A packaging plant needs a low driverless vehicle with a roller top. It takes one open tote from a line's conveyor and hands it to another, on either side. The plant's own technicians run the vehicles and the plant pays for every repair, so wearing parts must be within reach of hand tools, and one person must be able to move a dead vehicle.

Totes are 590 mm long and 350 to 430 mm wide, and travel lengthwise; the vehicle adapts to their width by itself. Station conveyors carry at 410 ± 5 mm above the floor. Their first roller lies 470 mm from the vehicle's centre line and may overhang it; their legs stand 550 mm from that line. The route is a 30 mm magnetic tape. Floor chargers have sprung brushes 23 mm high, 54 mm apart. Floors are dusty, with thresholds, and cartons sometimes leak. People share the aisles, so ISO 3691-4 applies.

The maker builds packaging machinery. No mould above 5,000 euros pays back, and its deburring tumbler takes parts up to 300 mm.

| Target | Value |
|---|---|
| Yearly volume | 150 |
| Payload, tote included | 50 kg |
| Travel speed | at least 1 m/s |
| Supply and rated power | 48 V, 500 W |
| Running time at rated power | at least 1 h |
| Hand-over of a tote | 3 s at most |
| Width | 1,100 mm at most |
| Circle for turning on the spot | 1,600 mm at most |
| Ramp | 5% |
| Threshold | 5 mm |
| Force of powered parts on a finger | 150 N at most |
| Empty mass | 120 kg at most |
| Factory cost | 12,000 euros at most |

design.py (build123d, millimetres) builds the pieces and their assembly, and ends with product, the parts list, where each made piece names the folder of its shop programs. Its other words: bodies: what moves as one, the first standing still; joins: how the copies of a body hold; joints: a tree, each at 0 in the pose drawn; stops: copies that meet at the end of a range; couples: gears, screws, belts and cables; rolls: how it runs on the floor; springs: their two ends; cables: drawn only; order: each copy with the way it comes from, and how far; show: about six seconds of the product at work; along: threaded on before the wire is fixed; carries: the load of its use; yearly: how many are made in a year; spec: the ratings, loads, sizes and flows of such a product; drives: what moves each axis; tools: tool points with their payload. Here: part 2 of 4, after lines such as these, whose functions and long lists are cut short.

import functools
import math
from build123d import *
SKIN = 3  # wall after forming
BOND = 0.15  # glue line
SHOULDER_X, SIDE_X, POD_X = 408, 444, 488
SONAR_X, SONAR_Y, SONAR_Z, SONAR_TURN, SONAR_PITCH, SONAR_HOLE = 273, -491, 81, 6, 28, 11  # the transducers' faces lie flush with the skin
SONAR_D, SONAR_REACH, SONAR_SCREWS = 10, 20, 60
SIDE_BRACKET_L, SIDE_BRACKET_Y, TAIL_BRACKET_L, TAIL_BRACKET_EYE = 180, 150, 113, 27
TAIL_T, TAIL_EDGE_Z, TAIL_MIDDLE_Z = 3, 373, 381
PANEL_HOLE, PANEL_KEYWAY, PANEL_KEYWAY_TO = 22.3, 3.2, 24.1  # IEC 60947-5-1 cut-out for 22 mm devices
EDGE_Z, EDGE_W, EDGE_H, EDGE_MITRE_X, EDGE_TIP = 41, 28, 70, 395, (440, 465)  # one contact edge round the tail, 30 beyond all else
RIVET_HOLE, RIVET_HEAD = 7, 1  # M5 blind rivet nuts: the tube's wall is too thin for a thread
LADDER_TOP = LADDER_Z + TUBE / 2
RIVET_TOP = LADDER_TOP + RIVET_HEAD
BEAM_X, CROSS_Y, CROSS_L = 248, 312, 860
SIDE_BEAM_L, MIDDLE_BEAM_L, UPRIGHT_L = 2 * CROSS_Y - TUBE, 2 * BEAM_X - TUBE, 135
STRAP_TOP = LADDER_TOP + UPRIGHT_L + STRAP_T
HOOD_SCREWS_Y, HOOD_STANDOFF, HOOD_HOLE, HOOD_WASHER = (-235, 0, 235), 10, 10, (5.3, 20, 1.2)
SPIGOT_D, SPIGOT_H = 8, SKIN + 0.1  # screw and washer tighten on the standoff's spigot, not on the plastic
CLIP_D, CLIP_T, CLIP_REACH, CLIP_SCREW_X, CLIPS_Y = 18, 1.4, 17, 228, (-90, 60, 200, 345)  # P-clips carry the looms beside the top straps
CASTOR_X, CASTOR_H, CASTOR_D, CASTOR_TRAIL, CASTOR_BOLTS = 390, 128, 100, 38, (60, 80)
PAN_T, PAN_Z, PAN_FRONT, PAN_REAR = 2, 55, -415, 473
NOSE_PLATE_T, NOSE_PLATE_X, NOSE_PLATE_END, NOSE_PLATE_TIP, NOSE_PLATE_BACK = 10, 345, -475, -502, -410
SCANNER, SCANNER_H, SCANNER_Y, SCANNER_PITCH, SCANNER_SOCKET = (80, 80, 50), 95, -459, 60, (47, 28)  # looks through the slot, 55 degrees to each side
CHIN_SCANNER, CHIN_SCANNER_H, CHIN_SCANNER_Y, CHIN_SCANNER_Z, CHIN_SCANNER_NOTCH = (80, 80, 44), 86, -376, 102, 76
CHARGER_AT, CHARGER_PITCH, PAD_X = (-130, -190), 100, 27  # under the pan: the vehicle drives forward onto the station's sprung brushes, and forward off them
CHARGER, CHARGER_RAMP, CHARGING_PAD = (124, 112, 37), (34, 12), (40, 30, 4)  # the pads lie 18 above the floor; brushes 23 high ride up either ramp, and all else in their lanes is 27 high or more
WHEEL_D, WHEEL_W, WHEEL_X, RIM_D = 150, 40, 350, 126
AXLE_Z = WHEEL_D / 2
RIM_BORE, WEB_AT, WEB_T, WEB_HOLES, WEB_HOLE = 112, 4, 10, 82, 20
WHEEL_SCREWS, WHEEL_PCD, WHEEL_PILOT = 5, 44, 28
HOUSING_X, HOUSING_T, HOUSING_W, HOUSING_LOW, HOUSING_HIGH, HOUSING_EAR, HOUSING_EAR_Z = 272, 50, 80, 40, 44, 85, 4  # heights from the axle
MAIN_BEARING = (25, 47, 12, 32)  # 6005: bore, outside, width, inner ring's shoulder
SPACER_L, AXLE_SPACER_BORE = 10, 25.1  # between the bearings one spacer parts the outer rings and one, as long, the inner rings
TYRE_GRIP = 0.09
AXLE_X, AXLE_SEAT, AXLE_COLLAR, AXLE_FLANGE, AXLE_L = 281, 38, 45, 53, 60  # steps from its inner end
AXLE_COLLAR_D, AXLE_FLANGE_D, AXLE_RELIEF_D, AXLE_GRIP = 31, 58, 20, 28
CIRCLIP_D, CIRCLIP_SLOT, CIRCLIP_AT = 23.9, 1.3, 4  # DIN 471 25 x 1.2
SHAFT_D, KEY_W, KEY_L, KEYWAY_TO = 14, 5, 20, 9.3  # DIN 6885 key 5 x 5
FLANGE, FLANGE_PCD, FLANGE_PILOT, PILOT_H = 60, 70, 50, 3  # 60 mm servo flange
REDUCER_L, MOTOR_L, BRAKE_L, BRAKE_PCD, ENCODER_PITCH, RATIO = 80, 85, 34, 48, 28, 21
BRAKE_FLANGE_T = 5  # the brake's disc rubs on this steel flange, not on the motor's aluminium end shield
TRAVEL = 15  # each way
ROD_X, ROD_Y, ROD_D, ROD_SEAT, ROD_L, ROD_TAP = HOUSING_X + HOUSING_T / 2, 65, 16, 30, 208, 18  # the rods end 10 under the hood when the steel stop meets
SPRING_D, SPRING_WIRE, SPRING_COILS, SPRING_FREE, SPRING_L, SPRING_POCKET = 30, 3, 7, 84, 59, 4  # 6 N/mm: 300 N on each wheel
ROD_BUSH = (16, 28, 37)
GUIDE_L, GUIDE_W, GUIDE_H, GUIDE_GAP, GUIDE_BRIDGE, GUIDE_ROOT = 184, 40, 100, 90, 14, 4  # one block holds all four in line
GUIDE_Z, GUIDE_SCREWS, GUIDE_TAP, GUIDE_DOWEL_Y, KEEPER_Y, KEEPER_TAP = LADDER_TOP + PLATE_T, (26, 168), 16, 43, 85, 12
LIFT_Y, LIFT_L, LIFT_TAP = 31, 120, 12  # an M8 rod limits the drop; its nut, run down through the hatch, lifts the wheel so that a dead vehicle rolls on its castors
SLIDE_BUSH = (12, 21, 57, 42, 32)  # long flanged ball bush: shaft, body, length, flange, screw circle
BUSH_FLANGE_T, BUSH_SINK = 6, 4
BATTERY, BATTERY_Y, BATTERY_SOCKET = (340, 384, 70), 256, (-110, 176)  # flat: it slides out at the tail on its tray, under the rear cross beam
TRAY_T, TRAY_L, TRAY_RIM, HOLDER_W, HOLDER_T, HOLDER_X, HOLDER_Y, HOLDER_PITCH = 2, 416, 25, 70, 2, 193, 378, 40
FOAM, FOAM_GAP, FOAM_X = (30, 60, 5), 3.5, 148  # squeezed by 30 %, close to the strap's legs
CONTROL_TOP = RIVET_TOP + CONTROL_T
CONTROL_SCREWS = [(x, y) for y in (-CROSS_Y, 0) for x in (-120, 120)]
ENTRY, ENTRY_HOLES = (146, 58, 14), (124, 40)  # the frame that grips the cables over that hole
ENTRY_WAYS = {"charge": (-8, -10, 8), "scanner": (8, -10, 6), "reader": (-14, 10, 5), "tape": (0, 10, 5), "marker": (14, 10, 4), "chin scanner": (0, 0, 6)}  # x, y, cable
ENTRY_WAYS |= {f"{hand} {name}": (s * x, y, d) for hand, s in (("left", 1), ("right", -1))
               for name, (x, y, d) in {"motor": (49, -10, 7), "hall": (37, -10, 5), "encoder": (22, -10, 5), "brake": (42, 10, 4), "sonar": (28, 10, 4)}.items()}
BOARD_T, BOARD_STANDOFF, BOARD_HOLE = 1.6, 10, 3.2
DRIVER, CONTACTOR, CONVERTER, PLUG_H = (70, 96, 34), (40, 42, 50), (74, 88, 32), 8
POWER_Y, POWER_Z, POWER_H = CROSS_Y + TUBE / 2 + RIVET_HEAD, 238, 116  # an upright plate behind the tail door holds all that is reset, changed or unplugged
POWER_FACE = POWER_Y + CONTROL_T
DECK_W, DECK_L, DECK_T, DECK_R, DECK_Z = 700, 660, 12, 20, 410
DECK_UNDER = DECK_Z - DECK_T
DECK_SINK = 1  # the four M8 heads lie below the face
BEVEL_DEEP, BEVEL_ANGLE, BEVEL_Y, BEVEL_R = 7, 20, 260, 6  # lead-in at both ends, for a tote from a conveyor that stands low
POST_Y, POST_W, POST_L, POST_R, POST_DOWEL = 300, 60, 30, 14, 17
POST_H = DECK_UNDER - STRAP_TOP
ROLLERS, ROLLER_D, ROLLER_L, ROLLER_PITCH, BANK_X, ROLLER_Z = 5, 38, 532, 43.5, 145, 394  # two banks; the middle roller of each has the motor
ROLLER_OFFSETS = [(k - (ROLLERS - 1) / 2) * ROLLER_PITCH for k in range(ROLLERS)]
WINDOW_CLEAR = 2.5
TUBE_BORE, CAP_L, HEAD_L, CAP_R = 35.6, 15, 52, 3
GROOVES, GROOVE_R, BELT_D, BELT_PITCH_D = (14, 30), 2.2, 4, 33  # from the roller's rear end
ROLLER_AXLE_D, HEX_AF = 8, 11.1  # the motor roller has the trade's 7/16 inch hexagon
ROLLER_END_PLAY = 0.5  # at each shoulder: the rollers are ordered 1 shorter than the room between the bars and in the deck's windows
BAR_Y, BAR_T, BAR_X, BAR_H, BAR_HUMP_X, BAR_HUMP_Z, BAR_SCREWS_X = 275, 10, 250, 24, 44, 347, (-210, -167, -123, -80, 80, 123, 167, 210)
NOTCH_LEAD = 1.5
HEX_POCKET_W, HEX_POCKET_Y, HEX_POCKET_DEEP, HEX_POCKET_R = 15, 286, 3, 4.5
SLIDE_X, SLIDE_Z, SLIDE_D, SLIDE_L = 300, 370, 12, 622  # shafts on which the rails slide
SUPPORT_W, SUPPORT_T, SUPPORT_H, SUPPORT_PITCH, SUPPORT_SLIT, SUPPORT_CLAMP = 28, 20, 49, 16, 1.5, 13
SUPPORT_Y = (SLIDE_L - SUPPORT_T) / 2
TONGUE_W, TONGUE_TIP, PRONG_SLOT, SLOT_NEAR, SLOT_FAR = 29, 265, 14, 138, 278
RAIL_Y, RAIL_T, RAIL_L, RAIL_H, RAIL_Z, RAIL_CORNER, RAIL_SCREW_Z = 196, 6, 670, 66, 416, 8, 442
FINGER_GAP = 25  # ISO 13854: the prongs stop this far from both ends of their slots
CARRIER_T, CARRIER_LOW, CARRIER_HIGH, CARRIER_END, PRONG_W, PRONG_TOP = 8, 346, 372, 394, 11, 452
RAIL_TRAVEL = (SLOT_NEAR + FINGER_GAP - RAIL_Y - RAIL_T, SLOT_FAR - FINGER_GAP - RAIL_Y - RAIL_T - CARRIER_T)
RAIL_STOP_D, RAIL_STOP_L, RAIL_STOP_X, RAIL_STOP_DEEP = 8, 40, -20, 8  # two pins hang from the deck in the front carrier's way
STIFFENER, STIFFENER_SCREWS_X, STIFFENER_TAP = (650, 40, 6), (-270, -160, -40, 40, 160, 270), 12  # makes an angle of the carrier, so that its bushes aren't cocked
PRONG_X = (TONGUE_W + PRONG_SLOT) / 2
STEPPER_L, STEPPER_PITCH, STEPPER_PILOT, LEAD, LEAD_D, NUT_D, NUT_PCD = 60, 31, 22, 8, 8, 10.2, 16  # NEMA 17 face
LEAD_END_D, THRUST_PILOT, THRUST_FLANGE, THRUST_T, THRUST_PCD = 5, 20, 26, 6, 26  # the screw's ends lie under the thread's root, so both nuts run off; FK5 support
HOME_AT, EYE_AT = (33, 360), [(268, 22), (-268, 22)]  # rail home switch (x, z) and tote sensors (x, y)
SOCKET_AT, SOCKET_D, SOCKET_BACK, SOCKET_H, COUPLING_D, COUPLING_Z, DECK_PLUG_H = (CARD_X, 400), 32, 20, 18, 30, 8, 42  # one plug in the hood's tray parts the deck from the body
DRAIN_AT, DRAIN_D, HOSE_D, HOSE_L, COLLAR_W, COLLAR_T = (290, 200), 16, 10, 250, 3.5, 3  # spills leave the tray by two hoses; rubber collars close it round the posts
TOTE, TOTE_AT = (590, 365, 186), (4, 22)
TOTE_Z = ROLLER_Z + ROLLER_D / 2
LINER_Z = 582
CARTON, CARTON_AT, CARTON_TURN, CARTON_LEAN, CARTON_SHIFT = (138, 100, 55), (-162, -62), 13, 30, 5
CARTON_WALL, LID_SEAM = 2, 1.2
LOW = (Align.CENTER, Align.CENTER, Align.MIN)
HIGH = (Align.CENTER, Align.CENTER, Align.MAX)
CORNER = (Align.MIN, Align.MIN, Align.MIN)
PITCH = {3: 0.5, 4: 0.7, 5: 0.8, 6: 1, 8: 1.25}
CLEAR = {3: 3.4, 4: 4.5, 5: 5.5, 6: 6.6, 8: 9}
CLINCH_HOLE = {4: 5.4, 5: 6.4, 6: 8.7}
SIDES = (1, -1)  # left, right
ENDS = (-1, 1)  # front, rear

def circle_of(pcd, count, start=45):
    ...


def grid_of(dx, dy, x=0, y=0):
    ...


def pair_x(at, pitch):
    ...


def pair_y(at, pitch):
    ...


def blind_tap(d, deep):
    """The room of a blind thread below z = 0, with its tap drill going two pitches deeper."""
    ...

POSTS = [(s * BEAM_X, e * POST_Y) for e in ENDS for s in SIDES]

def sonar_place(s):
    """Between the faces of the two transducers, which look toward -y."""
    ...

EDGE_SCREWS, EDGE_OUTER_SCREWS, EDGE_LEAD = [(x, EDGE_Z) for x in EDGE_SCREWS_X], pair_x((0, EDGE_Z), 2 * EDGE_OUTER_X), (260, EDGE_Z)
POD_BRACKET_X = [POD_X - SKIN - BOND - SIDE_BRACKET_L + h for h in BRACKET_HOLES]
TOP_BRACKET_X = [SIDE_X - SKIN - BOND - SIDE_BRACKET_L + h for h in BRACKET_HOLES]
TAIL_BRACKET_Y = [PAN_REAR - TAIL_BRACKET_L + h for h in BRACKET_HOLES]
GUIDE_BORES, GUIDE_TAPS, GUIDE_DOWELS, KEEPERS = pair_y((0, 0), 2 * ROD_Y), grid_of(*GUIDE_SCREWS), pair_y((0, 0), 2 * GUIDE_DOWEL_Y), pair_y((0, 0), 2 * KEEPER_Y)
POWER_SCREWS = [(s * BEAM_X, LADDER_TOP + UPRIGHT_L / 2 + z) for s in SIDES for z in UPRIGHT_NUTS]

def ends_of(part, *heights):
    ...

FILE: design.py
def make_axle_spacer():  # the inner bearing is pressed home against it, so that the balls take no press force
    with BuildPart() as spacer:
        Cylinder(AXLE_COLLAR_D / 2, SPACER_L, align=LOW)
        chamfer(ends_of(spacer, 0, SPACER_L), 0.3)
        Hole(AXLE_SPACER_BORE / 2)
    return spacer.part


def make_wheel_axle():
    with BuildPart() as axle:
        for d, z0, z1 in ((MAIN_BEARING[0], 0, AXLE_SEAT), (AXLE_COLLAR_D, AXLE_SEAT, AXLE_COLLAR), (AXLE_FLANGE_D, AXLE_COLLAR, AXLE_FLANGE), (WHEEL_PILOT - 0.03, AXLE_FLANGE, AXLE_L)):
            with Locations((0, 0, z0)):
                Cylinder(d / 2, z1 - z0, align=LOW)
        Hole(SHAFT_D / 2)
        with Locations((0, 0, AXLE_L)):
            Hole(AXLE_RELIEF_D / 2, AXLE_L - AXLE_GRIP)
        chamfer(ends_of(axle, 0, AXLE_L), 0.5)
        with BuildSketch(Plane.XY.offset(CIRCLIP_AT)):
            Circle(MAIN_BEARING[0])
            Circle(CIRCLIP_D / 2, mode=Mode.SUBTRACT)
        extrude(amount=-CIRCLIP_SLOT, mode=Mode.SUBTRACT)
        Box(KEYWAY_TO, KEY_W, AXLE_GRIP, align=(Align.MIN, Align.CENTER, Align.MIN), mode=Mode.SUBTRACT)
        with Locations(*circle_of(WHEEL_PCD, WHEEL_SCREWS, 0)):
            Hole(3)
    return axle.part


def make_wheel_hub():
    with BuildPart() as hub:
        Cylinder((RIM_D + TYRE_GRIP) / 2, WHEEL_W, align=LOW)
        chamfer(ends_of(hub, 0, WHEEL_W), 1)
        Cylinder(RIM_BORE / 2, WEB_AT, align=LOW, mode=Mode.SUBTRACT)
        with Locations((0, 0, WHEEL_W)):
            Hole(RIM_BORE / 2, WHEEL_W - WEB_AT - WEB_T)
        Hole(WHEEL_PILOT / 2)
        with Locations((0, 0, WEB_AT)):
            Cone(WHEEL_PILOT / 2 + 0.8, WHEEL_PILOT / 2, 0.8, align=LOW, mode=Mode.SUBTRACT)
        with Locations(*circle_of(WHEEL_PCD, WHEEL_SCREWS, 0)):
            Hole(CLEAR[6] / 2)
        with Locations(*circle_of(WEB_HOLES, WHEEL_SCREWS, 180 / WHEEL_SCREWS)):
            Hole(WEB_HOLE / 2)
    return hub.part


def make_guide_rod():
    with BuildPart() as rod:
        Cylinder(ROD_D / 2 - 0.01, ROD_L, align=LOW)
        chamfer(ends_of(rod, 0, ROD_L), SHAFT_CHAMFER)
        add(blind_tap(8, ROD_TAP), rotation=(180, 0, 0), mode=Mode.SUBTRACT)
    return rod.part


def make_guide_block():  # its foot lies on z = 0
    with BuildPart() as block:
        with BuildSketch(Plane.YZ):
            Rectangle(GUIDE_L, GUIDE_H, align=(Align.CENTER, Align.MIN))
            with Locations((0, GUIDE_BRIDGE)):
                RectangleRounded(GUIDE_GAP, 2 * GUIDE_H, GUIDE_ROOT, align=(Align.CENTER, Align.MIN), mode=Mode.SUBTRACT)
        extrude(amount=GUIDE_W / 2, both=True)
        for places, d in ((GUIDE_BORES, ROD_BUSH[1]), ([(0, 0)], 8), ([(0, LIFT_Y)], CLEAR[8])):  # the middle one is tapped for the bump stop
            with Locations(*places):
                Hole(d / 2)
        with Locations((0, 0, GUIDE_H)):
            with Locations(*GUIDE_BORES):
                Cone(ROD_BUSH[1] / 2, ROD_BUSH[1] / 2 + 0.5, 0.5, align=HIGH, mode=Mode.SUBTRACT)
            with Locations(*KEEPERS):
                add(blind_tap(5, KEEPER_TAP), mode=Mode.SUBTRACT)
        with Locations(*GUIDE_TAPS):
            add(blind_tap(6, GUIDE_TAP), rotation=(180, 0, 0), mode=Mode.SUBTRACT)
        with Locations(*GUIDE_DOWELS):
            Cylinder(3, DOWEL_DEEP, align=LOW, mode=Mode.SUBTRACT)
            Cylinder(2.9, DOWEL_DEEP + 1, align=LOW, mode=Mode.SUBTRACT)
    return block.part


BUSH_SPACER = (24, 27.8, GUIDE_H - 2 * ROD_BUSH[2])  # bore, outside, length


def make_bush_spacer():
    with BuildPart() as spacer:
        Cylinder(BUSH_SPACER[1] / 2, BUSH_SPACER[2], align=LOW)
        chamfer(ends_of(spacer, 0, BUSH_SPACER[2]), 0.3)
        Hole(BUSH_SPACER[0] / 2)
    return spacer.part


def make_wheel_spring():
    return ring(SPRING_D - 2 * SPRING_WIRE, SPRING_D, SPRING_L)


# ================================ Deck ================================
SUPPORTS = [(s * SLIDE_X, e * SUPPORT_Y) for e in ENDS for s in SIDES]
SUPPORT_SCREWS = [p for at in SUPPORTS for p in pair_x(at, SUPPORT_PITCH)]
BAR_SCREWS = [(x, e * BAR_Y) for e in ENDS for x in BAR_SCREWS_X]
HEX_SCREWS = [(s * BANK_X, BAR_Y) for s in SIDES]  # set screws wedge the hexagons at the cables' end into their notches
RAIL_STOPS = [(RAIL_STOP_X, RAIL_STOP_D / 2 - SLOT_NEAR - FINGER_GAP), (RAIL_STOP_X, FINGER_GAP - SLOT_FAR - RAIL_STOP_D / 2)]
DECK_TAP = 7.5


def deck_outline():
    with BuildSketch(mode=Mode.PRIVATE) as outline:
        RectangleRounded(DECK_W, DECK_L, DECK_R)
        with Locations(*[(s * BANK_X, 0) for s in SIDES]):
            RectangleRounded((ROLLERS - 1) * ROLLER_PITCH + ROLLER_D + 2 * WINDOW_CLEAR, 2 * BAR_Y - BAR_T, 2, mode=Mode.SUBTRACT)
        for s in SIDES:  # the carriers' prongs rise on both sides of a tongue that covers the shaft
            for e in ENDS:
                with Locations((s * SLIDE_X, e * (SLOT_NEAR + SLOT_FAR) / 2)):
                    RectangleRounded(TONGUE_W + 2 * PRONG_SLOT, SLOT_FAR - SLOT_NEAR, 2, mode=Mode.SUBTRACT)
                with Locations((s * SLIDE_X, e * (SLOT_NEAR - 5 + TONGUE_TIP) / 2)):
                    RectangleRounded(TONGUE_W, TONGUE_TIP - SLOT_NEAR + 5, 2)
    return outline.sketch


def make_deck_plate():  # the underside lies on z = 0
    with BuildPart() as plate:
        extrude(deck_outline(), amount=DECK_T)
        with Locations(*[(x, y, DECK_T) for x, y in POSTS]):
            CounterSinkHole(CLEAR[8] / 2, 9 + DECK_SINK, counter_sink_angle=90)
        with Locations(*[(x, y, DECK_T) for x, y in SUPPORT_SCREWS]):
            CounterSinkHole(CLEAR[4] / 2, 4.5, counter_sink_angle=90)
        with Locations(*EYE_AT):
            Hole(6)  # M12 x 1
        with Locations(*HEX_SCREWS):
            Hole(3)
        with Locations(*RAIL_STOPS):
            Cylinder(RAIL_STOP_D / 2, RAIL_STOP_DEEP, align=LOW, mode=Mode.SUBTRACT)
        with Locations(*BAR_SCREWS):
            add(blind_tap(4, DECK_TAP), rotation=(180, 0, 0), mode=Mode.SUBTRACT)
        for s in SIDES:
            rise = Vector(-s * math.cos(math.radians(BEVEL_ANGLE)), 0, math.sin(math.radians(BEVEL_ANGLE)))
            with BuildSketch(Plane((s * DECK_W / 2, 0, DECK_T - BEVEL_DEEP), (0, -s, 0), rise)):
                RectangleRounded(2 * BEVEL_Y, 3 * BEVEL_R, BEVEL_R, align=(Align.CENTER, Align.MIN))
            extrude(amount=2 * DECK_T, both=True, mode=Mode.SUBTRACT)
        with BuildSketch():  # room for the motor rollers' hexagons
            with Locations(*[(s * BANK_X, 0) for s in SIDES]):
                RectangleRounded(HEX_POCKET_W, 2 * HEX_POCKET_Y, HEX_POCKET_R)
        extrude(amount=HEX_POCKET_DEEP, mode=Mode.SUBTRACT)
    return plate.part


DOWEL_DEEP = 10


def make_deck_post():
    with BuildPart() as post:
        with BuildSketch():
            RectangleRounded(POST_W, POST_L, POST_R)
        extrude(amount=POST_H)
        Hole(CLEAR[8] / 2)
        with Locations((POST_DOWEL, 0, 0)):
            Cylinder(3, DOWEL_DEEP, align=LOW, mode=Mode.SUBTRACT)
            Cylinder(2.9, DOWEL_DEEP + 1, align=LOW, mode=Mode.SUBTRACT)
    return post.part


BAR_HOME_TAP = 8
THRUST_SCREWS, STEPPER_SCREWS = [(x, SLIDE_Z + z) for x, z in circle_of(THRUST_PCD, 4)], grid_of(STEPPER_PITCH, STEPPER_PITCH, 0, SLIDE_Z)


def bar_outline():
    """As (x, height above the floor). The axles drop into flared notches; a hexagon seats on the two flanks of its notch."""
    half = [(BAR_HUMP_X, BAR_HUMP_Z), (BAR_HUMP_X + 20, DECK_UNDER - BAR_H), (BAR_X, DECK_UNDER - BAR_H), (BAR_X, DECK_UNDER)]
    corner, top, r = HEX_AF / math.sqrt(3), DECK_UNDER - ROLLER_Z, ROLLER_AXLE_D / 2 + 0.1
    flank = [(corner + z / math.sqrt(3), z) for z in (-HEX_AF / 2 - 1, top)]
    with BuildSketch(mode=Mode.PRIVATE) as outline:
        Polygon(*half, *[(-x, y) for x, y in half[::-1]], align=None)
        fillet(outline.vertices(), 3)
        with Locations(*[(s * BANK_X + x, DECK_UNDER) for s in SIDES for x in ROLLER_OFFSETS if x]):
            SlotOverall(2 * top + ROLLER_AXLE_D, 2 * r, rotation=90, mode=Mode.SUBTRACT)
            RegularPolygon(r + NOTCH_LEAD, 4, mode=Mode.SUBTRACT)
        with Locations(*[(s * BANK_X, ROLLER_Z) for s in SIDES]):
            Polygon(*flank, *[(-x, z) for x, z in flank[::-1]], align=None, mode=Mode.SUBTRACT)
    return outline.sketch


def bar(holes):
    """z = 0 lies in its middle."""
    with BuildPart() as part:
        extrude(bar_outline(), amount=BAR_T / 2, both=True)
        for places, d in holes:
            with Locations(*places):
                Hole(d / 2)
        with Locations(*[Plane((x, DECK_UNDER, 0), z_dir=(0, 1, 0)) for x in BAR_SCREWS_X]):
            Hole(CLEAR[4] / 2)
    return part.part


def make_roller_bar():  # at the front, with the lead screw's support
    return bar([([(0, SLIDE_Z)], THRUST_PILOT), (THRUST_SCREWS, 3)])


def make_motor_bar():  # at the rear, with the stepper
    return bar([([(0, SLIDE_Z)], STEPPER_PILOT), (STEPPER_SCREWS, CLEAR[3]), ([HOME_AT], BAR_HOME_TAP)])


SUPPORT_TAP, SUPPORT_SINK = 12, 5


def make_shaft_support():  # the shaft runs along y through the origin
    top = DECK_UNDER - SLIDE_Z
    with BuildPart() as support:
        with Locations((0, 0, top)):
            Box(SUPPORT_W, SUPPORT_T, SUPPORT_H, align=HIGH)
        with Locations(Plane.XZ):
            Hole(SLIDE_D / 2)
        Box(SUPPORT_SLIT, SUPPORT_T, SUPPORT_H, align=HIGH, mode=Mode.SUBTRACT)
        with Locations(*[(x, y, top) for x, y in pair_x((0, 0), SUPPORT_PITCH)]):
            add(blind_tap(4, SUPPORT_TAP), mode=Mode.SUBTRACT)
        with Locations(Plane((SUPPORT_W / 2, 0, -SUPPORT_CLAMP), z_dir=(1, 0, 0))):
            Hole(2)
            CounterBoreHole(CLEAR[4] / 2, 4, SUPPORT_SINK, SUPPORT_W / 2)
    return support.part


def round_bar(d, length):
    with BuildPart() as rod:
        Cylinder(d / 2, length, align=LOW)
    return rod.part


SHAFT_CHAMFER = 0.8


def make_slide_shaft():
    with BuildPart() as shaft:
        Cylinder(SLIDE_D / 2, SLIDE_L, align=LOW)
        chamfer(ends_of(shaft, 0, SLIDE_L), SHAFT_CHAMFER)
    return shaft.part


RAIL_SCREWS = [(s * SLIDE_X + k * PRONG_X, RAIL_SCREW_Z) for s in SIDES for k in (-1, 1)]
CARRIER_TAPS = [(s * SLIDE_X + x, SLIDE_Z + z) for s in SIDES for x, z in circle_of(SLIDE_BUSH[4], 4)]
NUT_SCREWS = [(x, SLIDE_Z + z) for x, z in circle_of(NUT_PCD, 2, 0)]


def make_rail_carrier():  # drawn as (x, height above the floor); the face toward the tote lies on z = 0
    out, back = SLIDE_X + PRONG_X + PRONG_W / 2, SLIDE_X - PRONG_X - PRONG_W / 2
    half = [(out, CARRIER_LOW), (out, CARRIER_END), (back, CARRIER_END), (back - 16, CARRIER_HIGH), (30, CARRIER_HIGH), (20, SLIDE_Z + 10)]
    with BuildPart() as carrier:
        with BuildSketch() as outline:
            Polygon(*half, *[(-x, y) for x, y in half[::-1]], align=None)
            with Locations(*[(x, CARRIER_END) for x, z in RAIL_SCREWS]):
                Rectangle(PRONG_W, PRONG_TOP - CARRIER_END, align=(Align.CENTER, Align.MIN))
            fillet(outline.vertices(), 3)
            with Locations((0, SLIDE_Z + 10)):  # open at the top, so that it goes onto its nut from below
                SlotCenterToCenter(20, NUT_D + 0.4, rotation=90, mode=Mode.SUBTRACT)
        extrude(amount=CARRIER_T)
        for places, d in (([(s * SLIDE_X, SLIDE_Z) for s in SIDES], SLIDE_BUSH[1] + 0.25), (CARRIER_TAPS, 4), (NUT_SCREWS, 3), (RAIL_SCREWS, CLEAR[4])):
            with Locations(*places):
                Hole(d / 2)
        with Locations(*[Plane((x, CARRIER_LOW, CARRIER_T / 2), z_dir=(0, -1, 0)) for x in STIFFENER_SCREWS_X]):
            add(blind_tap(4, STIFFENER_TAP), mode=Mode.SUBTRACT)
    return carrier.part


def make_carrier_stiffener():  # its underside lies on z = 0, its screws on y = 0
    length, width, thickness = STIFFENER
    with BuildPart() as stiffener:
        with BuildSketch():
            with Locations((0, width / 2 - 6.5)):
                RectangleRounded(length, width, 4)
        extrude(amount=-thickness)
        with Locations(*[(x, 0) for x in STIFFENER_SCREWS_X]):
            CounterSinkHole(CLEAR[4] / 2, 4.5, counter_sink_angle=90)
    return stiffener.part


def make_guide_rail():  # drawn as (x, height above the floor)
    with BuildPart() as rail:
        with BuildSketch() as outline:
            with Locations((0, RAIL_Z + RAIL_H / 2)):
                Rectangle(RAIL_L, RAIL_H)
            chamfer(outline.vertices().group_by(Axis.Y)[-1], RAIL_CORNER)
            fillet(outline.vertices(), 3)
        extrude(amount=RAIL_T)
        with Locations(*RAIL_SCREWS):
            Hole(2)
    return rail.part


# ================================ Bought parts ================================
def ring(bore, outside, length):
    with BuildPart() as part:
        Cylinder(outside / 2, length, align=LOW)
        Hole(bore / 2)
    return part.part


@functools.cache
def screw(kind, d, length):
    """ISO 4762 "cap", ISO 7380 "button" or ISO 10642 "sunk"."""
    with BuildPart() as part:
        Cylinder(d / 2, length, align=HIGH)
        chamfer(ends_of(part, -length), 0.1 * d)
        if kind == "cap":
            Cylinder({3: 5.5, 4: 7, 5: 8.5, 6: 10, 8: 13}[d] / 2, d, align=LOW)
            chamfer(ends_of(part, d), 0.08 * d)
        elif kind == "button":
            Cylinder(0.95 * d, 0.55 * d, align=LOW)
            fillet(ends_of(part, 0.55 * d), 0.48 * d)
        else:
            Cone(d / 2, 1.12 * d, 0.62 * d, align=HIGH)
        with BuildSketch(part.faces().sort_by(Axis.Z)[-1]):
            RegularPolygon((0.4 if kind == "cap" else 0.31) * d, 6, major_radius=False)
        extrude(amount=-0.4 * d, mode=Mode.SUBTRACT)
    return part.part


def nut(d, flats, height, collar=0):
    with BuildPart() as part:
        with BuildSketch():
            RegularPolygon(flats / 2, 6, major_radius=False)
        extrude(amount=height)
        if collar:
            Cylinder(0.47 * flats, height + collar, align=LOW)
        Hole(d / 2)
    return part.part


def make_flange_nut():
    with BuildPart() as part:
        add(nut(8, 13, 8, 1.5))
        Cylinder(17.9 / 2, 1.2, align=LOW)
        Hole(4)
    return part.part


def clinch_nut(d, body, height):
    with BuildPart() as part:
        Cylinder(body / 2, height, align=LOW)
        Cylinder(CLINCH_HOLE[d] / 2, 0.9, align=HIGH)
        Hole(d / 2)
    return part.part


def standoff(d, flats, height, stud):
    with BuildPart() as part:
        with BuildSketch():
            RegularPolygon(flats / 2, 6, major_radius=False)
        extrude(amount=height)
        Cylinder(d / 2, stud, align=HIGH)
        with Locations((0, 0, height)):
            Hole(d / 2, height - 2)
    return part.part


def make_rivet_nut():  # drawn before it is set
    with BuildPart() as part:
        Cylinder(5, RIVET_HEAD, align=LOW)
        Cylinder(RIVET_HOLE / 2 - 0.05, 12, align=HIGH)
        chamfer(ends_of(part, -12), 0.4)
        Hole(2.5)
        with Locations((0, 0, RIVET_HEAD)):
            Hole(2.8, 7.5)
    return part.part


CLIP_AXIS, CLIP_LEGS = CLIP_D / 2 + CLIP_T, 2 * CLIP_T + 0.2


def make_p_clip():  # the straight leg lies on z = 0, the loom runs along y
    r, bend, leg, end = CLIP_AXIS - CLIP_T / 2, 1 + CLIP_T / 2, CLIP_LEGS - CLIP_T / 2, CLIP_REACH + 6
    fall = math.degrees(math.asin((CLIP_AXIS - leg - bend) / (r + bend)))
    root = (r + bend) * math.cos(math.radians(fall))
    with BuildPart() as clip:
        with BuildLine(Plane.XZ) as path:
            Line((end, CLIP_T / 2), (0, CLIP_T / 2))
            CenterArc((0, CLIP_AXIS), r, -90, -270 - fall)
            CenterArc((root, leg + bend), bend, 180 - fall, 90 + fall)
            Line((root, leg), (end, leg))
        with BuildSketch(Plane((end, 0, CLIP_T / 2), (0, 1, 0), (-1, 0, 0))):
            Rectangle(12, CLIP_T)
        sweep(path=path.line)
        with Locations((CLIP_REACH, 0)):
            Cylinder(2.65, 10, mode=Mode.SUBTRACT)
        fillet(clip.edges().filter_by(Axis.Z).group_by(Axis.X)[-1], 4.8)
    return clip.part


def make_cable_entry():
    with BuildPart() as frame:
        with BuildSketch():
            RectangleRounded(*ENTRY[:2], 5)
            with Locations(*grid_of(*ENTRY_HOLES)):
                Circle(CLEAR[4] / 2, mode=Mode.SUBTRACT)
            for x, y, d in ENTRY_WAYS.values():
                with Locations((x, y)):
                    Circle(d / 2, mode=Mode.SUBTRACT)
        extrude(amount=ENTRY[2])
    return frame.part


def insert(d, length):
    with BuildPart() as part:
        Cylinder((d + 1) / 2, length, align=HIGH)
        Hole(d / 2)
    return part.part


def set_screw(d, length):
    with BuildPart() as part:
        Cylinder(d / 2, length, align=HIGH)
        chamfer(ends_of(part, -length), 0.1 * d)
        with BuildSketch():
            RegularPolygon(d / 4, 6, major_radius=False)
        extrude(amount=-d / 2, mode=Mode.SUBTRACT)
    return part.part


def make_rod_bush():
    shaft, body, length = ROD_BUSH
    with BuildPart() as bush:
        Cylinder(body / 2 - 0.005, length, align=LOW)
        chamfer(ends_of(bush, 0, length), 0.5)
        Hole(shaft / 2 + 0.02)
    return bush.part


def inner_ring(bore, outside, width, shoulder):
    return ring(bore, shoulder, width)


def outer_ring(bore, outside, width, shoulder):
    with BuildPart() as part:
        add(ring(shoulder + 0.2, outside, width))
        with Locations((0, 0, 0), (0, 0, width)):  # the seals lie below the faces
            Cylinder((outside - 0.25 * (outside - bore)) / 2, 0.6, mode=Mode.SUBTRACT)
    return part.part


def make_circlip():
    with BuildPart() as clip:
        with BuildSketch():
            with Locations((0, 0.6)):
                Circle(CIRCLIP_D / 2 + 2.4)
            with Locations((-4.2, -13.3), (4.2, -13.3)):
                Circle(2.2)
                Circle(1, mode=Mode.SUBTRACT)
            Circle(CIRCLIP_D / 2, mode=Mode.SUBTRACT)
            Rectangle(4.2, 20, align=(Align.CENTER, Align.MAX), mode=Mode.SUBTRACT)
        extrude(amount=1.2)
    return clip.part


def ball_bush(shaft, body, length, flange, pcd):  # the flange's seat lies on z = 0, the body above it
    with BuildPart() as bush:
        Cylinder(flange / 2, BUSH_FLANGE_T, align=HIGH)
        Cylinder(body / 2, length - BUSH_FLANGE_T, align=LOW)
        chamfer(ends_of(bush, length - BUSH_FLANGE_T), 0.5)
        Hole(shaft / 2 + 0.02)
        with Locations(*[Plane((x, y, -BUSH_FLANGE_T), z_dir=(0, 0, -1)) for x, y in circle_of(pcd, 4)]):
            CounterBoreHole(CLEAR[4] / 2, 3.75, BUSH_SINK, BUSH_FLANGE_T)
    return bush.part


def make_bump_stop():
    with BuildPart() as stop:
        Cylinder(15, LADDER_TOP - AXLE_Z - HOUSING_HIGH - TRAVEL, align=HIGH)
        fillet(stop.edges().sort_by(Axis.Z)[0], 5)
        Cylinder(4, 20, align=LOW)
    return stop.part


def make_castor_plate():
    with BuildPart() as plate:
        Box(100, 85, 3, align=HIGH)
        fillet(plate.edges().filter_by(Axis.Z), 7.5)
        with Locations(*grid_of(*CASTOR_BOLTS[::-1])):
            Hole(CLEAR[8] / 2)
        with Locations((0, 0, -3)):  # upper ball race and king pin
            Cone(29, 23, 4.9, align=HIGH)
            Cylinder(6, 13, align=HIGH)
        with Locations((0, 0, -15.6)):
            Cone(6, 9, 3, align=HIGH)
    return plate.part


CASTOR_AXLE = Location((-CASTOR_TRAIL, 0, CASTOR_D / 2 - CASTOR_H), (90, 0, 0))


def make_castor_fork():
    with BuildPart() as fork:
        with BuildSketch(Plane.YZ):
            with Locations((0, -13 - CASTOR_H)):
                RectangleRounded(49, 2 * CASTOR_H, 6)
                RectangleRounded(44, 2 * CASTOR_H - 5, 3.5, mode=Mode.SUBTRACT)
        extrude(amount=CASTOR_D, both=True)
        with BuildSketch(Plane.XZ):
            with Locations((-CASTOR_TRAIL, CASTOR_D / 2 - CASTOR_H)):
                Circle(13)
            with Locations((0, -18)):
                Rectangle(64, 10)
            make_hull()
        extrude(amount=CASTOR_D, both=True, mode=Mode.INTERSECT)
        with Locations((0, 0, -13)):  # lower ball race
            Cone(32, 29, 5, align=LOW)
            Cylinder(6.1, 30, mode=Mode.SUBTRACT)
        with Locations(CASTOR_AXLE):
            Cylinder(5, 65)
        for s in SIDES:
            with BuildSketch(Plane(CASTOR_AXLE).offset(s * 24.5)):
                RegularPolygon(8, 6, major_radius=False)
            extrude(amount=s * 6.5)
    return fork.part


def make_castor_wheel():
    with BuildPart() as wheel:
        with Locations(CASTOR_AXLE):
            Cylinder(CASTOR_D / 2, 32)
        fillet(wheel.edges().filter_by(GeomType.CIRCLE), 5)
        with Locations(CASTOR_AXLE):
            with Locations((0, 0, 16), (0, 0, -16)):
                Cylinder(34, 18, mode=Mode.SUBTRACT)
            Cylinder(11, 43.6)
            Hole(5.1)
    return wheel.part


def make_tyre():
    with BuildPart() as tyre:
        Cylinder(WHEEL_D / 2, WHEEL_W, align=LOW)
        fillet(ends_of(tyre, 0, WHEEL_W), 4)
        Hole(RIM_D / 2)
    return tyre.part


def stepped(*steps):
    """Coaxial rounds, each as (diameter, from z, to z)."""
    with BuildPart(mode=Mode.PRIVATE) as part:
        for d, z0, z1 in steps:
            with Locations((0, 0, z0)):
                Cylinder(d / 2, z1 - z0, align=LOW)
    return part.part


def make_reducer_case():
    with BuildPart() as case:
        for z, t in ((-10, 10), (-REDUCER_L, 18)):
            with BuildSketch(Plane.XY.offset(z)):
                RectangleRounded(FLANGE, FLANGE, 4)
            extrude(amount=t)
        add(stepped((FLANGE - 1, -REDUCER_L, 0), (FLANGE_PILOT - 0.03, 0, PILOT_H)))
        add(stepped((17.1, -20, PILOT_H), (44, -46, -20), (24, -REDUCER_L, -46), (FLANGE_PILOT, -REDUCER_L, PILOT_H - REDUCER_L + 0.5)), mode=Mode.SUBTRACT)
        with Locations(*circle_of(FLANGE_PCD, 4)):
            Hole(2.5)
    return case.part


KEY_PLACE = Location(Plane((SHAFT_D / 2 - 3, 0, 22), (0, 0, 1), (1, 0, 0)))  # in the reducer's coordinates


def make_parallel_key():
    with BuildPart() as key:
        with BuildSketch():
            SlotOverall(KEY_L, KEY_W)
        extrude(amount=KEY_W)
        chamfer(key.faces().sort_by(Axis.Z)[0].edges() + key.faces().sort_by(Axis.Z)[-1].edges(), 0.3)
    return key.part


def make_reducer_output():
    with BuildPart() as output:
        add(stepped((SHAFT_D - 0.02, PILOT_H, 35), (17, -20.1, PILOT_H), (43.8, -40, -20.1)))
        with BuildSketch(KEY_PLACE):
            SlotOverall(KEY_L, KEY_W - 0.03)  # P9
        extrude(amount=KEY_W, mode=Mode.SUBTRACT)
    return output.part


def make_reducer_input():
    with BuildPart() as hub:
        add(stepped((12, -48, -40.2), (23.9, -76.8, -48)))
        add(stepped((SHAFT_D, -77, -49.8)), mode=Mode.SUBTRACT)
        with Locations((0, 0, -49.8)):
            Box(KEYWAY_TO, KEY_W, 30, align=(Align.MIN, Align.CENTER, Align.MAX), mode=Mode.SUBTRACT)
    return hub.part


def make_motor_stator():
    with BuildPart() as motor:
        with BuildSketch() as section:
            Rectangle(FLANGE, FLANGE)
            chamfer(section.vertices(), 18)
        extrude(amount=-MOTOR_L)
        with BuildSketch():
            RectangleRounded(FLANGE, FLANGE, 4)
            with Locations(*circle_of(FLANGE_PCD, 4)):
                Circle(CLEAR[5] / 2, mode=Mode.SUBTRACT)
        extrude(amount=-8)
        add(stepped((FLANGE_PILOT - 0.03, 0, PILOT_H)))
        with Locations((0, -FLANGE / 2 - 5, -35), (0, -FLANGE / 2 - 5, -65)):  # power and Hall sockets
            Box(18, 12, 20)
        add(stepped((15.1, -MOTOR_L, PILOT_H), (31, -66, -19)), mode=Mode.SUBTRACT)
        with Locations(*[(x, y, -MOTOR_L) for x, y in circle_of(BRAKE_PCD, 3, 90)]):
            Cylinder(1.5, 9, align=LOW, mode=Mode.SUBTRACT)
    return motor.part


def make_motor_rotor():
    with BuildPart() as rotor:
        add(stepped((SHAFT_D, PILOT_H, 30), (15, -MOTOR_L + 0.5, PILOT_H), (30, -65.9, -19.1), (8, -MOTOR_L - BRAKE_L - 13, -MOTOR_L + 0.5)))
        with Locations((SHAFT_D / 2, 0, 18)):  # the reducer's key
            Box(4, KEY_W, KEY_L)
        with Locations((0, 4, -MOTOR_L - BRAKE_FLANGE_T - 5)):  # the brake's key
            Box(2, 1.8, 8)
    return rotor.part


def make_brake_body():
    with BuildPart() as body:
        add(stepped((56, BRAKE_FLANGE_T + 8.15, BRAKE_L), (55, BRAKE_FLANGE_T + 5.05, BRAKE_FLANGE_T + 8), (56, 0, BRAKE_FLANGE_T)))  # coil body, armature and flange
        with Locations(*circle_of(BRAKE_PCD, 3, 90)):
            Cylinder(2.75, BRAKE_FLANGE_T + 9, align=LOW)
            Hole(1.6)
        Hole(7.5)
        with Locations(*[(x, y, BRAKE_L) for x, y in pair_x((0, 0), ENCODER_PITCH)]):
            Hole(1.5, 8)
        with Locations((0, -29, BRAKE_FLANGE_T + 16)):  # leads
            Box(6, 6, 5)
    return body.part


def make_brake_disc():
    with BuildPart() as disc:
        add(stepped((40.5, 0, 5), (14, 0, 10)))
        Hole(4)
        with Locations((0, 4, 5)):
            Box(2, 2, 10, mode=Mode.SUBTRACT)
    return disc.part

def make_encoder_case():
    with BuildPart() as case:
        Cylinder(18, 16, align=LOW)
        with Locations((0, -20, 8)):  # socket
            Box(16, 8, 9)
        add(stepped((8.4, 0, 2), (21, 2, 14)), mode=Mode.SUBTRACT)
        with Locations(*pair_x((0, 0), ENCODER_PITCH)):
            Hole(CLEAR[3] / 2)
    return case.part


def make_encoder_disc():
    with BuildPart() as disc:
        add(stepped((20.4, 5, 6), (12, 3, 12)))
        Hole(4)
    return disc.part


def roller_shell(shaft):
    """The tube with its two bearing housings; the rear one has the grooves."""
    half = ROLLER_L / 2
    with BuildPart() as shell:
        Cylinder(ROLLER_D / 2, ROLLER_L)
        fillet(ends_of(shell, -half, half), CAP_R)
        add(stepped((shaft + 0.1, -half, half), (TUBE_BORE, CAP_L - half, half - HEAD_L)), mode=Mode.SUBTRACT)
        with BuildSketch(Plane.XZ):
            with Locations(*[((BELT_PITCH_D - BELT_D) / 2 + 5, half - z) for z in GROOVES]):
                SlotOverall(10, 2 * GROOVE_R)
        revolve(axis=Axis.Z, mode=Mode.SUBTRACT)
    return shell.part


def make_roller_axle():  # sprung: pushed in at one end, the roller lifts out through the deck's window
    half, inner, outer = ROLLER_L / 2, BAR_Y - BAR_T / 2 - ROLLER_END_PLAY, BAR_Y + BAR_T / 2
    return stepped((ROLLER_AXLE_D, -outer, outer), (11, half + 0.1, inner), (11, -inner, -half - 0.1))


def make_motor_roller_core():  # shaft, motor, gears, brake and driver
    half, inner = ROLLER_L / 2, BAR_Y - BAR_T / 2 - ROLLER_END_PLAY
    with BuildPart() as core:
        add(stepped((12, -inner, inner), (TUBE_BORE - 1, -60, 200), (16, half + 0.1, inner), (16, -inner, -half - 0.1)))
        for e in ENDS:
            with BuildSketch(Plane.XY.offset(e * inner)):
                RegularPolygon(HEX_AF / 2, 6, major_radius=False)
            extrude(amount=e * (half + 16 - inner))
    return core.part


def make_round_belt():
    with BuildPart() as belt:
        with BuildSketch(mode=Mode.PRIVATE) as loop:
            SlotCenterToCenter(ROLLER_PITCH, BELT_PITCH_D)
        with BuildSketch(Plane.YZ):
            with Locations((BELT_PITCH_D / 2, 0)):
                Circle(BELT_D / 2)
        sweep(path=loop.sketch.wire())
    return belt.part


def make_stepper():  # the face lies on z = 0; encoder and driver are in its tail
    with BuildPart() as motor:
        Box(42, 42, STEPPER_L, align=HIGH)
        chamfer(motor.edges().filter_by(Axis.Z), 4)
        Cylinder(STEPPER_PILOT / 2 - 0.02, 2, align=LOW)
        with Locations((23, 0, 11 - STEPPER_L)):  # socket
            Box(6, 16, 12)
        add(stepped((LEAD_D + 0.1, -36, 2), (22, -28, -8)), mode=Mode.SUBTRACT)
        with Locations(*grid_of(STEPPER_PITCH, STEPPER_PITCH)):
            Hole(1.5, 7)
    return motor.part


def make_stepper_rotor():  # its hollow shaft clamps the screw's end
    with BuildPart() as rotor:
        add(stepped((LEAD_D, -35, 4), (21.6, -27.9, -8.1)))
        Hole(LEAD_END_D / 2)
    return rotor.part


LEAD_SPAN = 2 * BAR_Y + BAR_T  # from the stepper's face to the support's flange


def make_twin_screw():  # plain end, right-hand half, left-hand half, journal and M5 end
    return stepped((LEAD_END_D, -30, LEAD_SPAN + THRUST_T + 10), (LEAD_D, 4, LEAD_SPAN - BAR_T))


def make_screw_support():  # the flange's seat lies on z = 0
    with BuildPart() as support:
        Box(THRUST_FLANGE, THRUST_FLANGE, THRUST_T, align=LOW)
        chamfer(support.edges().filter_by(Axis.Z), 2)
        Cylinder(THRUST_PILOT / 2 - 0.01, BAR_T, align=HIGH)
        chamfer(ends_of(support, -BAR_T), 0.5)
        add(stepped((8.1, -BAR_T, THRUST_T), (12, -7, 3)), mode=Mode.SUBTRACT)
        with Locations(*[(x, y, THRUST_T) for x, y in circle_of(THRUST_PCD, 4)]):
            CounterBoreHole(CLEAR[3] / 2, 3, 3, THRUST_T)
    return support.part


def make_support_sleeve():  # the inner rings of its two angular contact bearings, with their collars
    with BuildPart() as sleeve:
        add(stepped((8, -BAR_T, THRUST_T + 1), (11.9, -6.98, 2.98)))
        Hole(LEAD_END_D / 2 + 0.005)
    return sleeve.part


def make_lead_nut():  # the flange's seat lies on z = 0
    with BuildPart() as part:
        add(stepped((21, -3.5, 0), (NUT_D, -5, 10)))
        Hole(LEAD_D / 2 + 0.03)
        with Locations(*circle_of(NUT_PCD, 2, 0)):
            Hole(CLEAR[3] / 2)
    return part.part


def barrel_sensor(d, length):  # its face lies on z = 0
    return stepped((d, -length, 0), (0.5 * d, -length - 6, -length))


def flanged_unit(size, pitch, plugs):
    """A case on a 3 mm foot with two M4 holes along y; its sockets stand on its top."""
    width, length, height = size
    with BuildPart() as unit:
        Box(width, length, height, align=LOW)
        Box(width, pitch + 10, 3, align=LOW)
        fillet(unit.edges().filter_by(Axis.Z).filter_by(lambda e: e.length > 2), 2)
        with Locations(*pair_y((0, 0), pitch)):
            Hole(CLEAR[4] / 2)
        with Locations(*[(x, y, height) for x, y in plugs.values()]):
            Box(min(22, width / 3), 11, PLUG_H, align=LOW)
    return unit.part


def tapped_unit(size, pitch, d):
    """A potted sensor standing on z = 0, with two tapped holes along x in that face."""
    with BuildPart() as unit:
        Box(*size, align=LOW)
        fillet(unit.edges().filter_by(Axis.Z), 4)
        with Locations(*pair_x((0, 0), pitch)):
            Cylinder(d / 2, 10, align=LOW, mode=Mode.SUBTRACT)
    return unit.part


def scanner(body, height):  # its window is the cone; the scan plane lies half way up it
    with BuildPart() as unit:
        add(tapped_unit(body, SCANNER_PITCH, 4))
        with Locations((0, 0, body[2])):
            Cone(36, 32, 35, align=LOW)
        add(stepped((66, body[2] + 35, height)))
        with Locations((*SCANNER_SOCKET, body[2] / 2)):
            Box(8, 16, 16, align=(Align.MAX, Align.CENTER, Align.CENTER))
    return unit.part


def make_sonar():  # the transducers' faces lie on y = 0 and look toward -y
    with BuildPart() as sonar:
        with BuildSketch(Plane.XZ.offset(-SONAR_REACH)):
            RectangleRounded(SONAR_SCREWS + 12, 20, 3)
            with Locations(*pair_x((0, 0), SONAR_SCREWS)):
                Circle(CLEAR[4] / 2, mode=Mode.SUBTRACT)
        extrude(amount=-3)
        with Locations((0, SONAR_REACH + 8, 0)):
            Box(46, 16, 20)
        with BuildSketch(Plane.XZ):
            with Locations(*pair_x((0, 0), SONAR_PITCH)):
                Circle(SONAR_D / 2)
        extrude(amount=-SONAR_REACH)
    return sonar.part


def make_contact_edge():  # in plan: its rail's back lies on y = 0, and its ends are mitred forward round the tail's corners
    mitre, tip = Vector(EDGE_MITRE_X, EDGE_H), Vector(EDGE_TIP[0], EDGE_TIP[1] - PAN_REAR - TAIL_T)
    way = (tip - mitre).normalized()
    heel = tip + Vector(way.Y, -way.X) * EDGE_H
    half = [heel - way * (heel.Y / way.Y), heel, tip, mitre]
    with BuildPart() as edge:
        with BuildSketch():
            Polygon(*half, *[(-p.X, p.Y) for p in half[::-1]], align=None)
        extrude(amount=EDGE_W / 2, both=True)
        fillet([e for e in edge.edges() if e.center().Y > tip.Y + EDGE_H / 2], 0.4 * EDGE_W)
        with Locations(*[Plane((x, 0, 0), z_dir=(0, -1, 0)) for x, z in EDGE_SCREWS + EDGE_OUTER_SCREWS]):
            Hole(2.5, 10)
    return edge.part


def make_charging_base():  # it hangs face down; the pads lie flush between two ramps
    with BuildPart() as base:
        add(tapped_unit(CHARGER, CHARGER_PITCH, 5))
        with BuildSketch(Plane.YZ):
            for e in ENDS:
                end, top = e * CHARGER[1] / 2, CHARGER[2]
                Polygon(*[(end, top - CHARGER_RAMP[1]), (end, top), (end - e * CHARGER_RAMP[0], top)][::e], align=None)
        extrude(amount=CHARGER[0], both=True, mode=Mode.SUBTRACT)
        with Locations(*[(s * PAD_X, 0, CHARGER[2]) for s in SIDES]):
            Box(*CHARGING_PAD, align=HIGH, mode=Mode.SUBTRACT)
        Cylinder(8, 12, align=HIGH)  # strain relief
    return base.part


def make_charging_pad():
    with BuildPart() as pad:
        Box(*CHARGING_PAD, align=HIGH)
    return pad.part


def make_battery():
    with BuildPart() as battery:
        Box(*BATTERY, align=LOW)
        fillet(battery.edges().filter_by(Axis.Z), 8)
        chamfer(battery.faces().sort_by(Axis.Z)[-1].edges(), 2)
        with Locations((*BATTERY_SOCKET, BATTERY[2])):  # keyed power and data socket
            Box(48, 24, 16, align=LOW)
        with BuildSketch(Plane.XY.offset(BATTERY[2] - 25)):  # handle
            with Locations((0, BATTERY[1] / 2)):
                RectangleRounded(130, 48, 10)
                RectangleRounded(110, 36, 5, mode=Mode.SUBTRACT)
        extrude(amount=14)
    return battery.part


def make_battery_pad():
    with BuildPart() as pad:
        Box(*FOAM, align=HIGH)
    return pad.part


def din_rail(length, pitch):
    with BuildPart() as rail:
        with BuildSketch(Plane.YZ):
            half = [(13.5, 0), (13.5, 6.5), (17.5, 6.5), (17.5, 7.5), (12.5, 7.5), (12.5, 1)]
            Polygon(*half, *[(-y, z) for y, z in half[::-1]], align=None)
        extrude(amount=length / 2, both=True)
        with Locations(*pair_x((0, 0), pitch)):
            Hole(CLEAR[4] / 2)
    return rail.part


def din_module(width, length, height):
    """A housing that snaps onto the top-hat rail, with terminal steps at both ends."""
    with BuildPart() as module:
        with BuildSketch(Plane.YZ):
            half = [(17.5, 5), (length / 2, 3), (length / 2, 0.6 * height), (length / 2 - 14, 0.6 * height), (length / 2 - 14, height)]
            clip = [(-16.8, 6.5), (-17.5, 6.5), (-17.5, 7.5), (17.5, 7.5), (17.5, 6.5), (16.8, 6.5)]
            Polygon(*half, *[(-y, z) for y, z in half[::-1]], *clip, align=None)
        extrude(amount=width / 2, both=True)
    return module.part


def operator(head, rise, grip=None):
    """The front of a 22 mm panel device: collar on z = 0, threaded neck below, a round head or a flat grip above."""
    with BuildPart() as part:
        add(stepped((22, -13, 0), (29.5, 0, 11), (18, 11, rise - 1)))
        Box(PANEL_KEYWAY - 0.2, PANEL_KEYWAY_TO - PANEL_HOLE / 2 - 0.2, 2, align=(Align.CENTER, Align.MIN, Align.MAX))  # lug against turning
        if grip:
            with Locations((0, 0, rise - 2)):
                Box(*grip, align=LOW)
        else:
            add(stepped((head, 0.55 * rise, rise)))
            fillet(ends_of(part, rise), 0.2 * rise)
    return part.part


def contact_block(width, depth):
    """The back of a 22 mm panel device with its fixing ring, which bears on z = 0."""
    with BuildPart() as part:
        Cylinder(15, 6, align=HIGH)
        with Locations((0, 0, -6)):
            Box(width, width + 8, depth - 6, align=HIGH)
        Hole(11, 12)
    return part.part


def make_deck_socket():  # its seat lies on z = 0; contacts and key are left out
    with BuildPart() as socket:
        add(nut(8, 40, 4))
        add(stepped((SOCKET_D - 4, -SOCKET_BACK, -14), (SOCKET_D, -14, 0), (COUPLING_D, 0, SOCKET_H)))
        with Locations((0, 0, SOCKET_H)):
            Hole(11, 12)
        chamfer(ends_of(socket, SOCKET_H), 0.8)
    return socket.part


def make_deck_plug():  # as it sits on its socket, whose seat lies on z = 0
    with BuildPart() as plug:
        with BuildSketch(Plane.XY.offset(COUPLING_Z)):  # fluted coupling ring
            Circle(19)
            with PolarLocations(20, 12):
                Circle(2, mode=Mode.SUBTRACT)
        extrude(amount=18)
        Cylinder(COUPLING_D / 2, SOCKET_H, align=LOW, mode=Mode.SUBTRACT)
        add(stepped((21.8, SOCKET_H - 11.5, SOCKET_H), (32, SOCKET_H, DECK_PLUG_H)))
        fillet(ends_of(plug, DECK_PLUG_H), 4)
    return plug.part


def make_drain():  # its seat lies on z = 0
    with BuildPart() as drain:
        add(stepped((DRAIN_D, -14, 0), (HOSE_D + 0.4, -36, -14)))
        Cone(13, 10, 1.5, align=LOW)
        Hole(HOSE_D / 2 - 1.25)
    return drain.part


TOTE_BODY, TOTE_DRAFT, TOTE_WALL = (552, 324), 1.5, 3


def make_tote():
    length, width, height = TOTE
    with BuildPart() as tote:
        with BuildSketch():
            RectangleRounded(*TOTE_BODY, 18)
        extrude(amount=height, taper=-TOTE_DRAFT)
        for z, t, less in ((height - 4, 4, 0), (height - 24, 3, 6), (0, 8, 20)):  # rim, belt and foot
            with BuildSketch(Plane.XY.offset(z)):
                RectangleRounded(length - less, width - less, 26)
            extrude(amount=t)
        for places, plane, half in (((-250, -198, -105, 105, 198, 250), Plane.YZ, width / 2), ((-112, -100, 100, 112), Plane.XZ, length / 2)):  # ribs
            for at in places:
                with BuildSketch(plane.offset(at)):
                    Polygon((11 - half, 1), (half - 11, 1), (half - 5, height - 1), (5 - half, height - 1), align=None)
                extrude(amount=2, both=True)
        for s in SIDES:  # handles
            with BuildSketch(Plane.XZ):
                Polygon(*[(s * (length / 2 + x), height + z) for x, z in ((-15, -12), (-2, -12), (4, -20), (4, -46), (1, -46), (1, -22), (-15, -22))], align=None)
            extrude(amount=70, both=True, dir=(0, 1, 0))
        with Locations(*[(0, y, height - 22) for y in (-60, -20, 20, 60)]):  # gussets between rim and handles
            Box(length - 2, 3, 20, align=LOW)
        with BuildSketch(Plane.XY.offset(TOTE_WALL)):
            RectangleRounded(TOTE_BODY[0] - 2 * TOTE_WALL, TOTE_BODY[1] - 2 * TOTE_WALL, 15)
        extrude(amount=height, taper=-TOTE_DRAFT, mode=Mode.SUBTRACT)
    return tote.part


def make_tote_liner():
    with BuildPart() as liner:
        with BuildSketch():
            RectangleRounded(TOTE_BODY[0] - 2 * TOTE_WALL - 1, TOTE_BODY[1] - 2 * TOTE_WALL - 1, 15)
        extrude(amount=LINER_Z - TOTE_Z - TOTE_WALL, taper=-TOTE_DRAFT)
    return liner.part


def carton(size):
    with BuildPart() as box:
        Box(*size, align=CORNER)
        with BuildSketch(Plane.XY.offset(size[2] - CARTON_WALL)):  # the seam under the lid, which is hinged at the back
            Rectangle(size[0], size[1] - CARTON_WALL, align=CORNER[:2])
            with Locations((CARTON_WALL, CARTON_WALL)):
                Rectangle(size[0] - 2 * CARTON_WALL, size[1], align=CORNER[:2], mode=Mode.SUBTRACT)
        extrude(amount=-LID_SEAM, mode=Mode.SUBTRACT)
    return box.part


# ================================ Places ================================
UP, DOWN, AHEAD, ASTERN, LEFT, RIGHT = (0, 0, 1), (0, 0, -1), (0, -1, 0), (0, 1, 0), (1, 0, 0), (-1, 0, 0)
CENTRE = [(0, 0)]
CASTORS = [(s * CASTOR_X, e * CROSS_Y) for e in ENDS for s in SIDES]
CASTOR_HOLES = [p for at in CASTORS for p in grid_of(*CASTOR_BOLTS, *at)]
RODS = [(s * ROD_X, e * ROD_Y) for s in SIDES for e in ENDS]
MOTOR_ROLLERS = [s * BANK_X for s in SIDES]
SLAVES = [bank + x for bank in MOTOR_ROLLERS for x in ROLLER_OFFSETS if x]
BELTS = [(bank + x + ROLLER_PITCH / 2, ROLLER_L / 2 - GROOVES[k % 2]) for bank in MOTOR_ROLLERS for k, x in enumerate(ROLLER_OFFSETS[:-1])]
BEARING_X = [AXLE_X + CIRCLIP_AT, AXLE_X + AXLE_SEAT - MAIN_BEARING[2]]
WALL_X, CARRIER_Y, TAIL_FACE, NOSE_UNDER = SIDE_X - SKIN, RAIL_Y + RAIL_T, PAN_REAR + TAIL_T, PAN_Z - NOSE_PLATE_T
FLOOR_Z, CONTROLLER_Z, CARD_Y = PAN_Z + PAN_T, CONTROL_TOP + BOARD_STANDOFF, POWER_FACE + BOARD_STANDOFF
BATTERY_Z, BAR_FACE, HOME_Y = FLOOR_Z + TRAY_T, BAR_Y + BAR_T / 2, CARRIER_Y + CARRIER_T + RAIL_TRAVEL[1] + 1
HOUSING_TOP, LIFT_NUT_Z, HATCH_X = AXLE_Z + HOUSING_HIGH, GUIDE_Z + GUIDE_BRIDGE + TRAVEL, WALL_X - BOND
EYE_L, HOME_L, HEX_SCREW_L, SPIGOT_TOP = 40, 45, 10, STRAP_TOP + HOOD_STANDOFF + SPIGOT_H


def flat(places, z, way=UP):
    """Places (x, y) at one height."""
    return [Location(Plane((x, y, z), LEFT, way)) for x, y in places]


def upright(places, y, way):
    """Places (x, z) on a wall across the vehicle."""
    return [Location(Plane((x, y, z), (-way[1], 0, 0), way)) for x, z in places]


def handed(x, ys, z):
    """Places on the left, and the same turned half round on the right."""
    return [Pos(s * x, y, z) * Rot(0, 0, 90 - 90 * s) for s in SIDES for y in ys]


def sideways(x, places=CENTRE, z=0):
    """Places (y, z) on both sides, looking outward."""
    return [Location(Plane((s * x, 0, z), (0, s, 0), (s, 0, 0))) * Pos(*p) for s in SIDES for p in places]


def on_axle(x, places=CENTRE, inward=False):
    return [Pos(s * x, 0, AXLE_Z) * Rot(0, 90 * s + 180 * inward, 0) * Pos(*p) for s in SIDES for p in places]


def on_carriers(places, y, inward=False):
    return [place for e in ENDS for place in upright(places, e * y, (0, -e if inward else e, 0))]


def on_guides(places, z, way=UP):
    """Places (x, y) from the middle of each guide block."""
    return flat([(s * (ROD_X + x), s * y) for s in SIDES for x, y in places], z, way)


def bush_screws(bushes, pcd):
    return [place * Pos(x, y, BUSH_SINK - BUSH_FLANGE_T) * Rot(180, 0, 0) for place in bushes for x, y in circle_of(pcd, 4)]


SONAR_BACKS = [sonar_place(s) * Pos(x, SONAR_REACH) * Rot(-90, 0, 0) for s in SIDES for x, y in pair_x((0, 0), SONAR_SCREWS)]
STIFFENER_PLACES = [Location(Plane((0, e * (CARRIER_Y + CARRIER_T / 2), CARRIER_LOW - STIFFENER[2]), (e, 0, 0), DOWN)) for e in ENDS]
STEPPER_PLACE, THRUST_PLACE = (upright([(0, SLIDE_Z)], e * BAR_FACE, AHEAD)[0] for e in (1, -1))
SLIDE_BUSHES = on_carriers([(s * SLIDE_X, SLIDE_Z) for s in SIDES], CARRIER_Y + CARRIER_T, inward=True)
SUPPORT_PLACES = handed(SLIDE_X, [e * SUPPORT_Y for e in ENDS], SLIDE_Z)
BRACKET_PLACES = [[handed(WALL_X - BOND, [e * SIDE_BRACKET_Y], STRAP_TOP)[k] for e in ENDS] + [handed(POD_X - SKIN - BOND, [e * CROSS_Y], RIVET_TOP)[k] for e in ENDS] for k in range(2)]
TAIL_BRACKET_PLACES = [Pos(s * BEAM_X, PAN_REAR, STRAP_TOP) * Rot(0, 0, 90) for s in SIDES]
POD_SCREWS = [(s * x, e * CROSS_Y) for e in ENDS for s in SIDES for x in POD_BRACKET_X]
BRACKET_SCREWS = [(s * x, e * SIDE_BRACKET_Y) for e in ENDS for s in SIDES for x in TOP_BRACKET_X] + [(s * BEAM_X, y) for s in SIDES for y in TAIL_BRACKET_Y]
RIVET_NUTS = CONTROL_SCREWS + POD_SCREWS
RIVET_PLACES = flat(RIVET_NUTS, LADDER_TOP) + upright(POWER_SCREWS, POWER_Y - RIVET_HEAD, ASTERN)
UPRIGHT_PLACES = [Location(Plane((s * BEAM_X, e * CROSS_Y, LADDER_TOP + UPRIGHT_L / 2), UP, (0, e, 0))) for s in SIDES for e in ENDS]
ROD_BUSH_Z = (GUIDE_Z, GUIDE_Z + GUIDE_H - ROD_BUSH[2])
CHARGER_PLACE, CHIN_SCANNER_PLACE = Pos(*CHARGER_AT, PAN_Z) * Rot(180, 0, 0), Pos(0, CHIN_SCANNER_Y, CHIN_SCANNER_Z) * Rot(0, 180, 0)
CLIP_X, CLIP_TOP = CLIP_SCREW_X - CLIP_REACH, STRAP_TOP + CLIP_LEGS
CLIP_SCREWS = [(s * CLIP_SCREW_X, y) for s in SIDES for y in CLIPS_Y]
CARTON_PLACE = Pos(*CARTON_AT, LINER_Z) * Rot(0, 0, CARTON_TURN)
LEANING_PLACE = CARTON_PLACE * Pos(CARTON[0] + CARTON[2] / math.tan(math.radians(CARTON_LEAN)), CARTON_SHIFT) * Rot(0, CARTON_LEAN, 0) * Pos(-CARTON[0], 0)


# ================================ Words for the product ================================
def each(name, count=1, group=0):
    """The names of a run of copies; group counts such runs."""
    return [f"{name}-{group * count + k + 1}" for k in range(count)]


def kit(group, counts):
    return [copy for name, count in counts.items() for copy in each(name, count, group)]


def bought(what, finish, parts, **threads):
    """A unit and the grams of its parts; the first part has the threads."""
    return {name: {"bought": what, "finish": finish, "grams": grams, **(threads if k == 0 else {})} for k, (name, grams) in enumerate(parts.items())}


def thread(d, z0, z1, places=CENTRE, male=False, pitch=None):
    return [{"male": male, "d": d, "pitch": pitch or PITCH[d], "from": [x, y, z0], "to": [x, y, z1]} for x, y in places]


def put(copies, way=None, travel=40):
    return {"put": copies, "from": way, "travel": travel} if way else {"put": copies}


def group(name, steps, way, travel):
    return [{"group": name, "steps": steps}, put([f"@{name}"], way, travel)]


def cable(d, colour, *corners, start="frame"):
    """Straight runs from corner to corner, bent at a radius of 3.3 diameters."""
    points = [Vector(*p) for p in corners]
    ways = [(b - a).normalized() for a, b in zip(points, points[1:])]
    stations = [(points[0], ways[0])]
    for corner, before, after in zip(points[1:], ways, ways[1:]):
        lead = 3.3 * d * math.tan(math.radians(before.get_angle(after)) / 2)
        stations += [(corner - before * lead, before), (corner + after * lead, after)]
    stations.append((points[-1], ways[-1]))
    bodies = [start] + ["frame"] * len(stations)
    return {"d": d, "finish": f"{colour} rubber", "through": [[body, [round(v, 2) for v in at], [round(v, 3) for v in way]] for body, (at, way) in zip(bodies, stations)]}


def run(start, end, z, *plan):
    """The corners of a cable that leaves its plug upright, runs at one height and enters the other plug upright."""
    return [start, *[(*p[:2], z) for p in (start, *plan, end)], end]
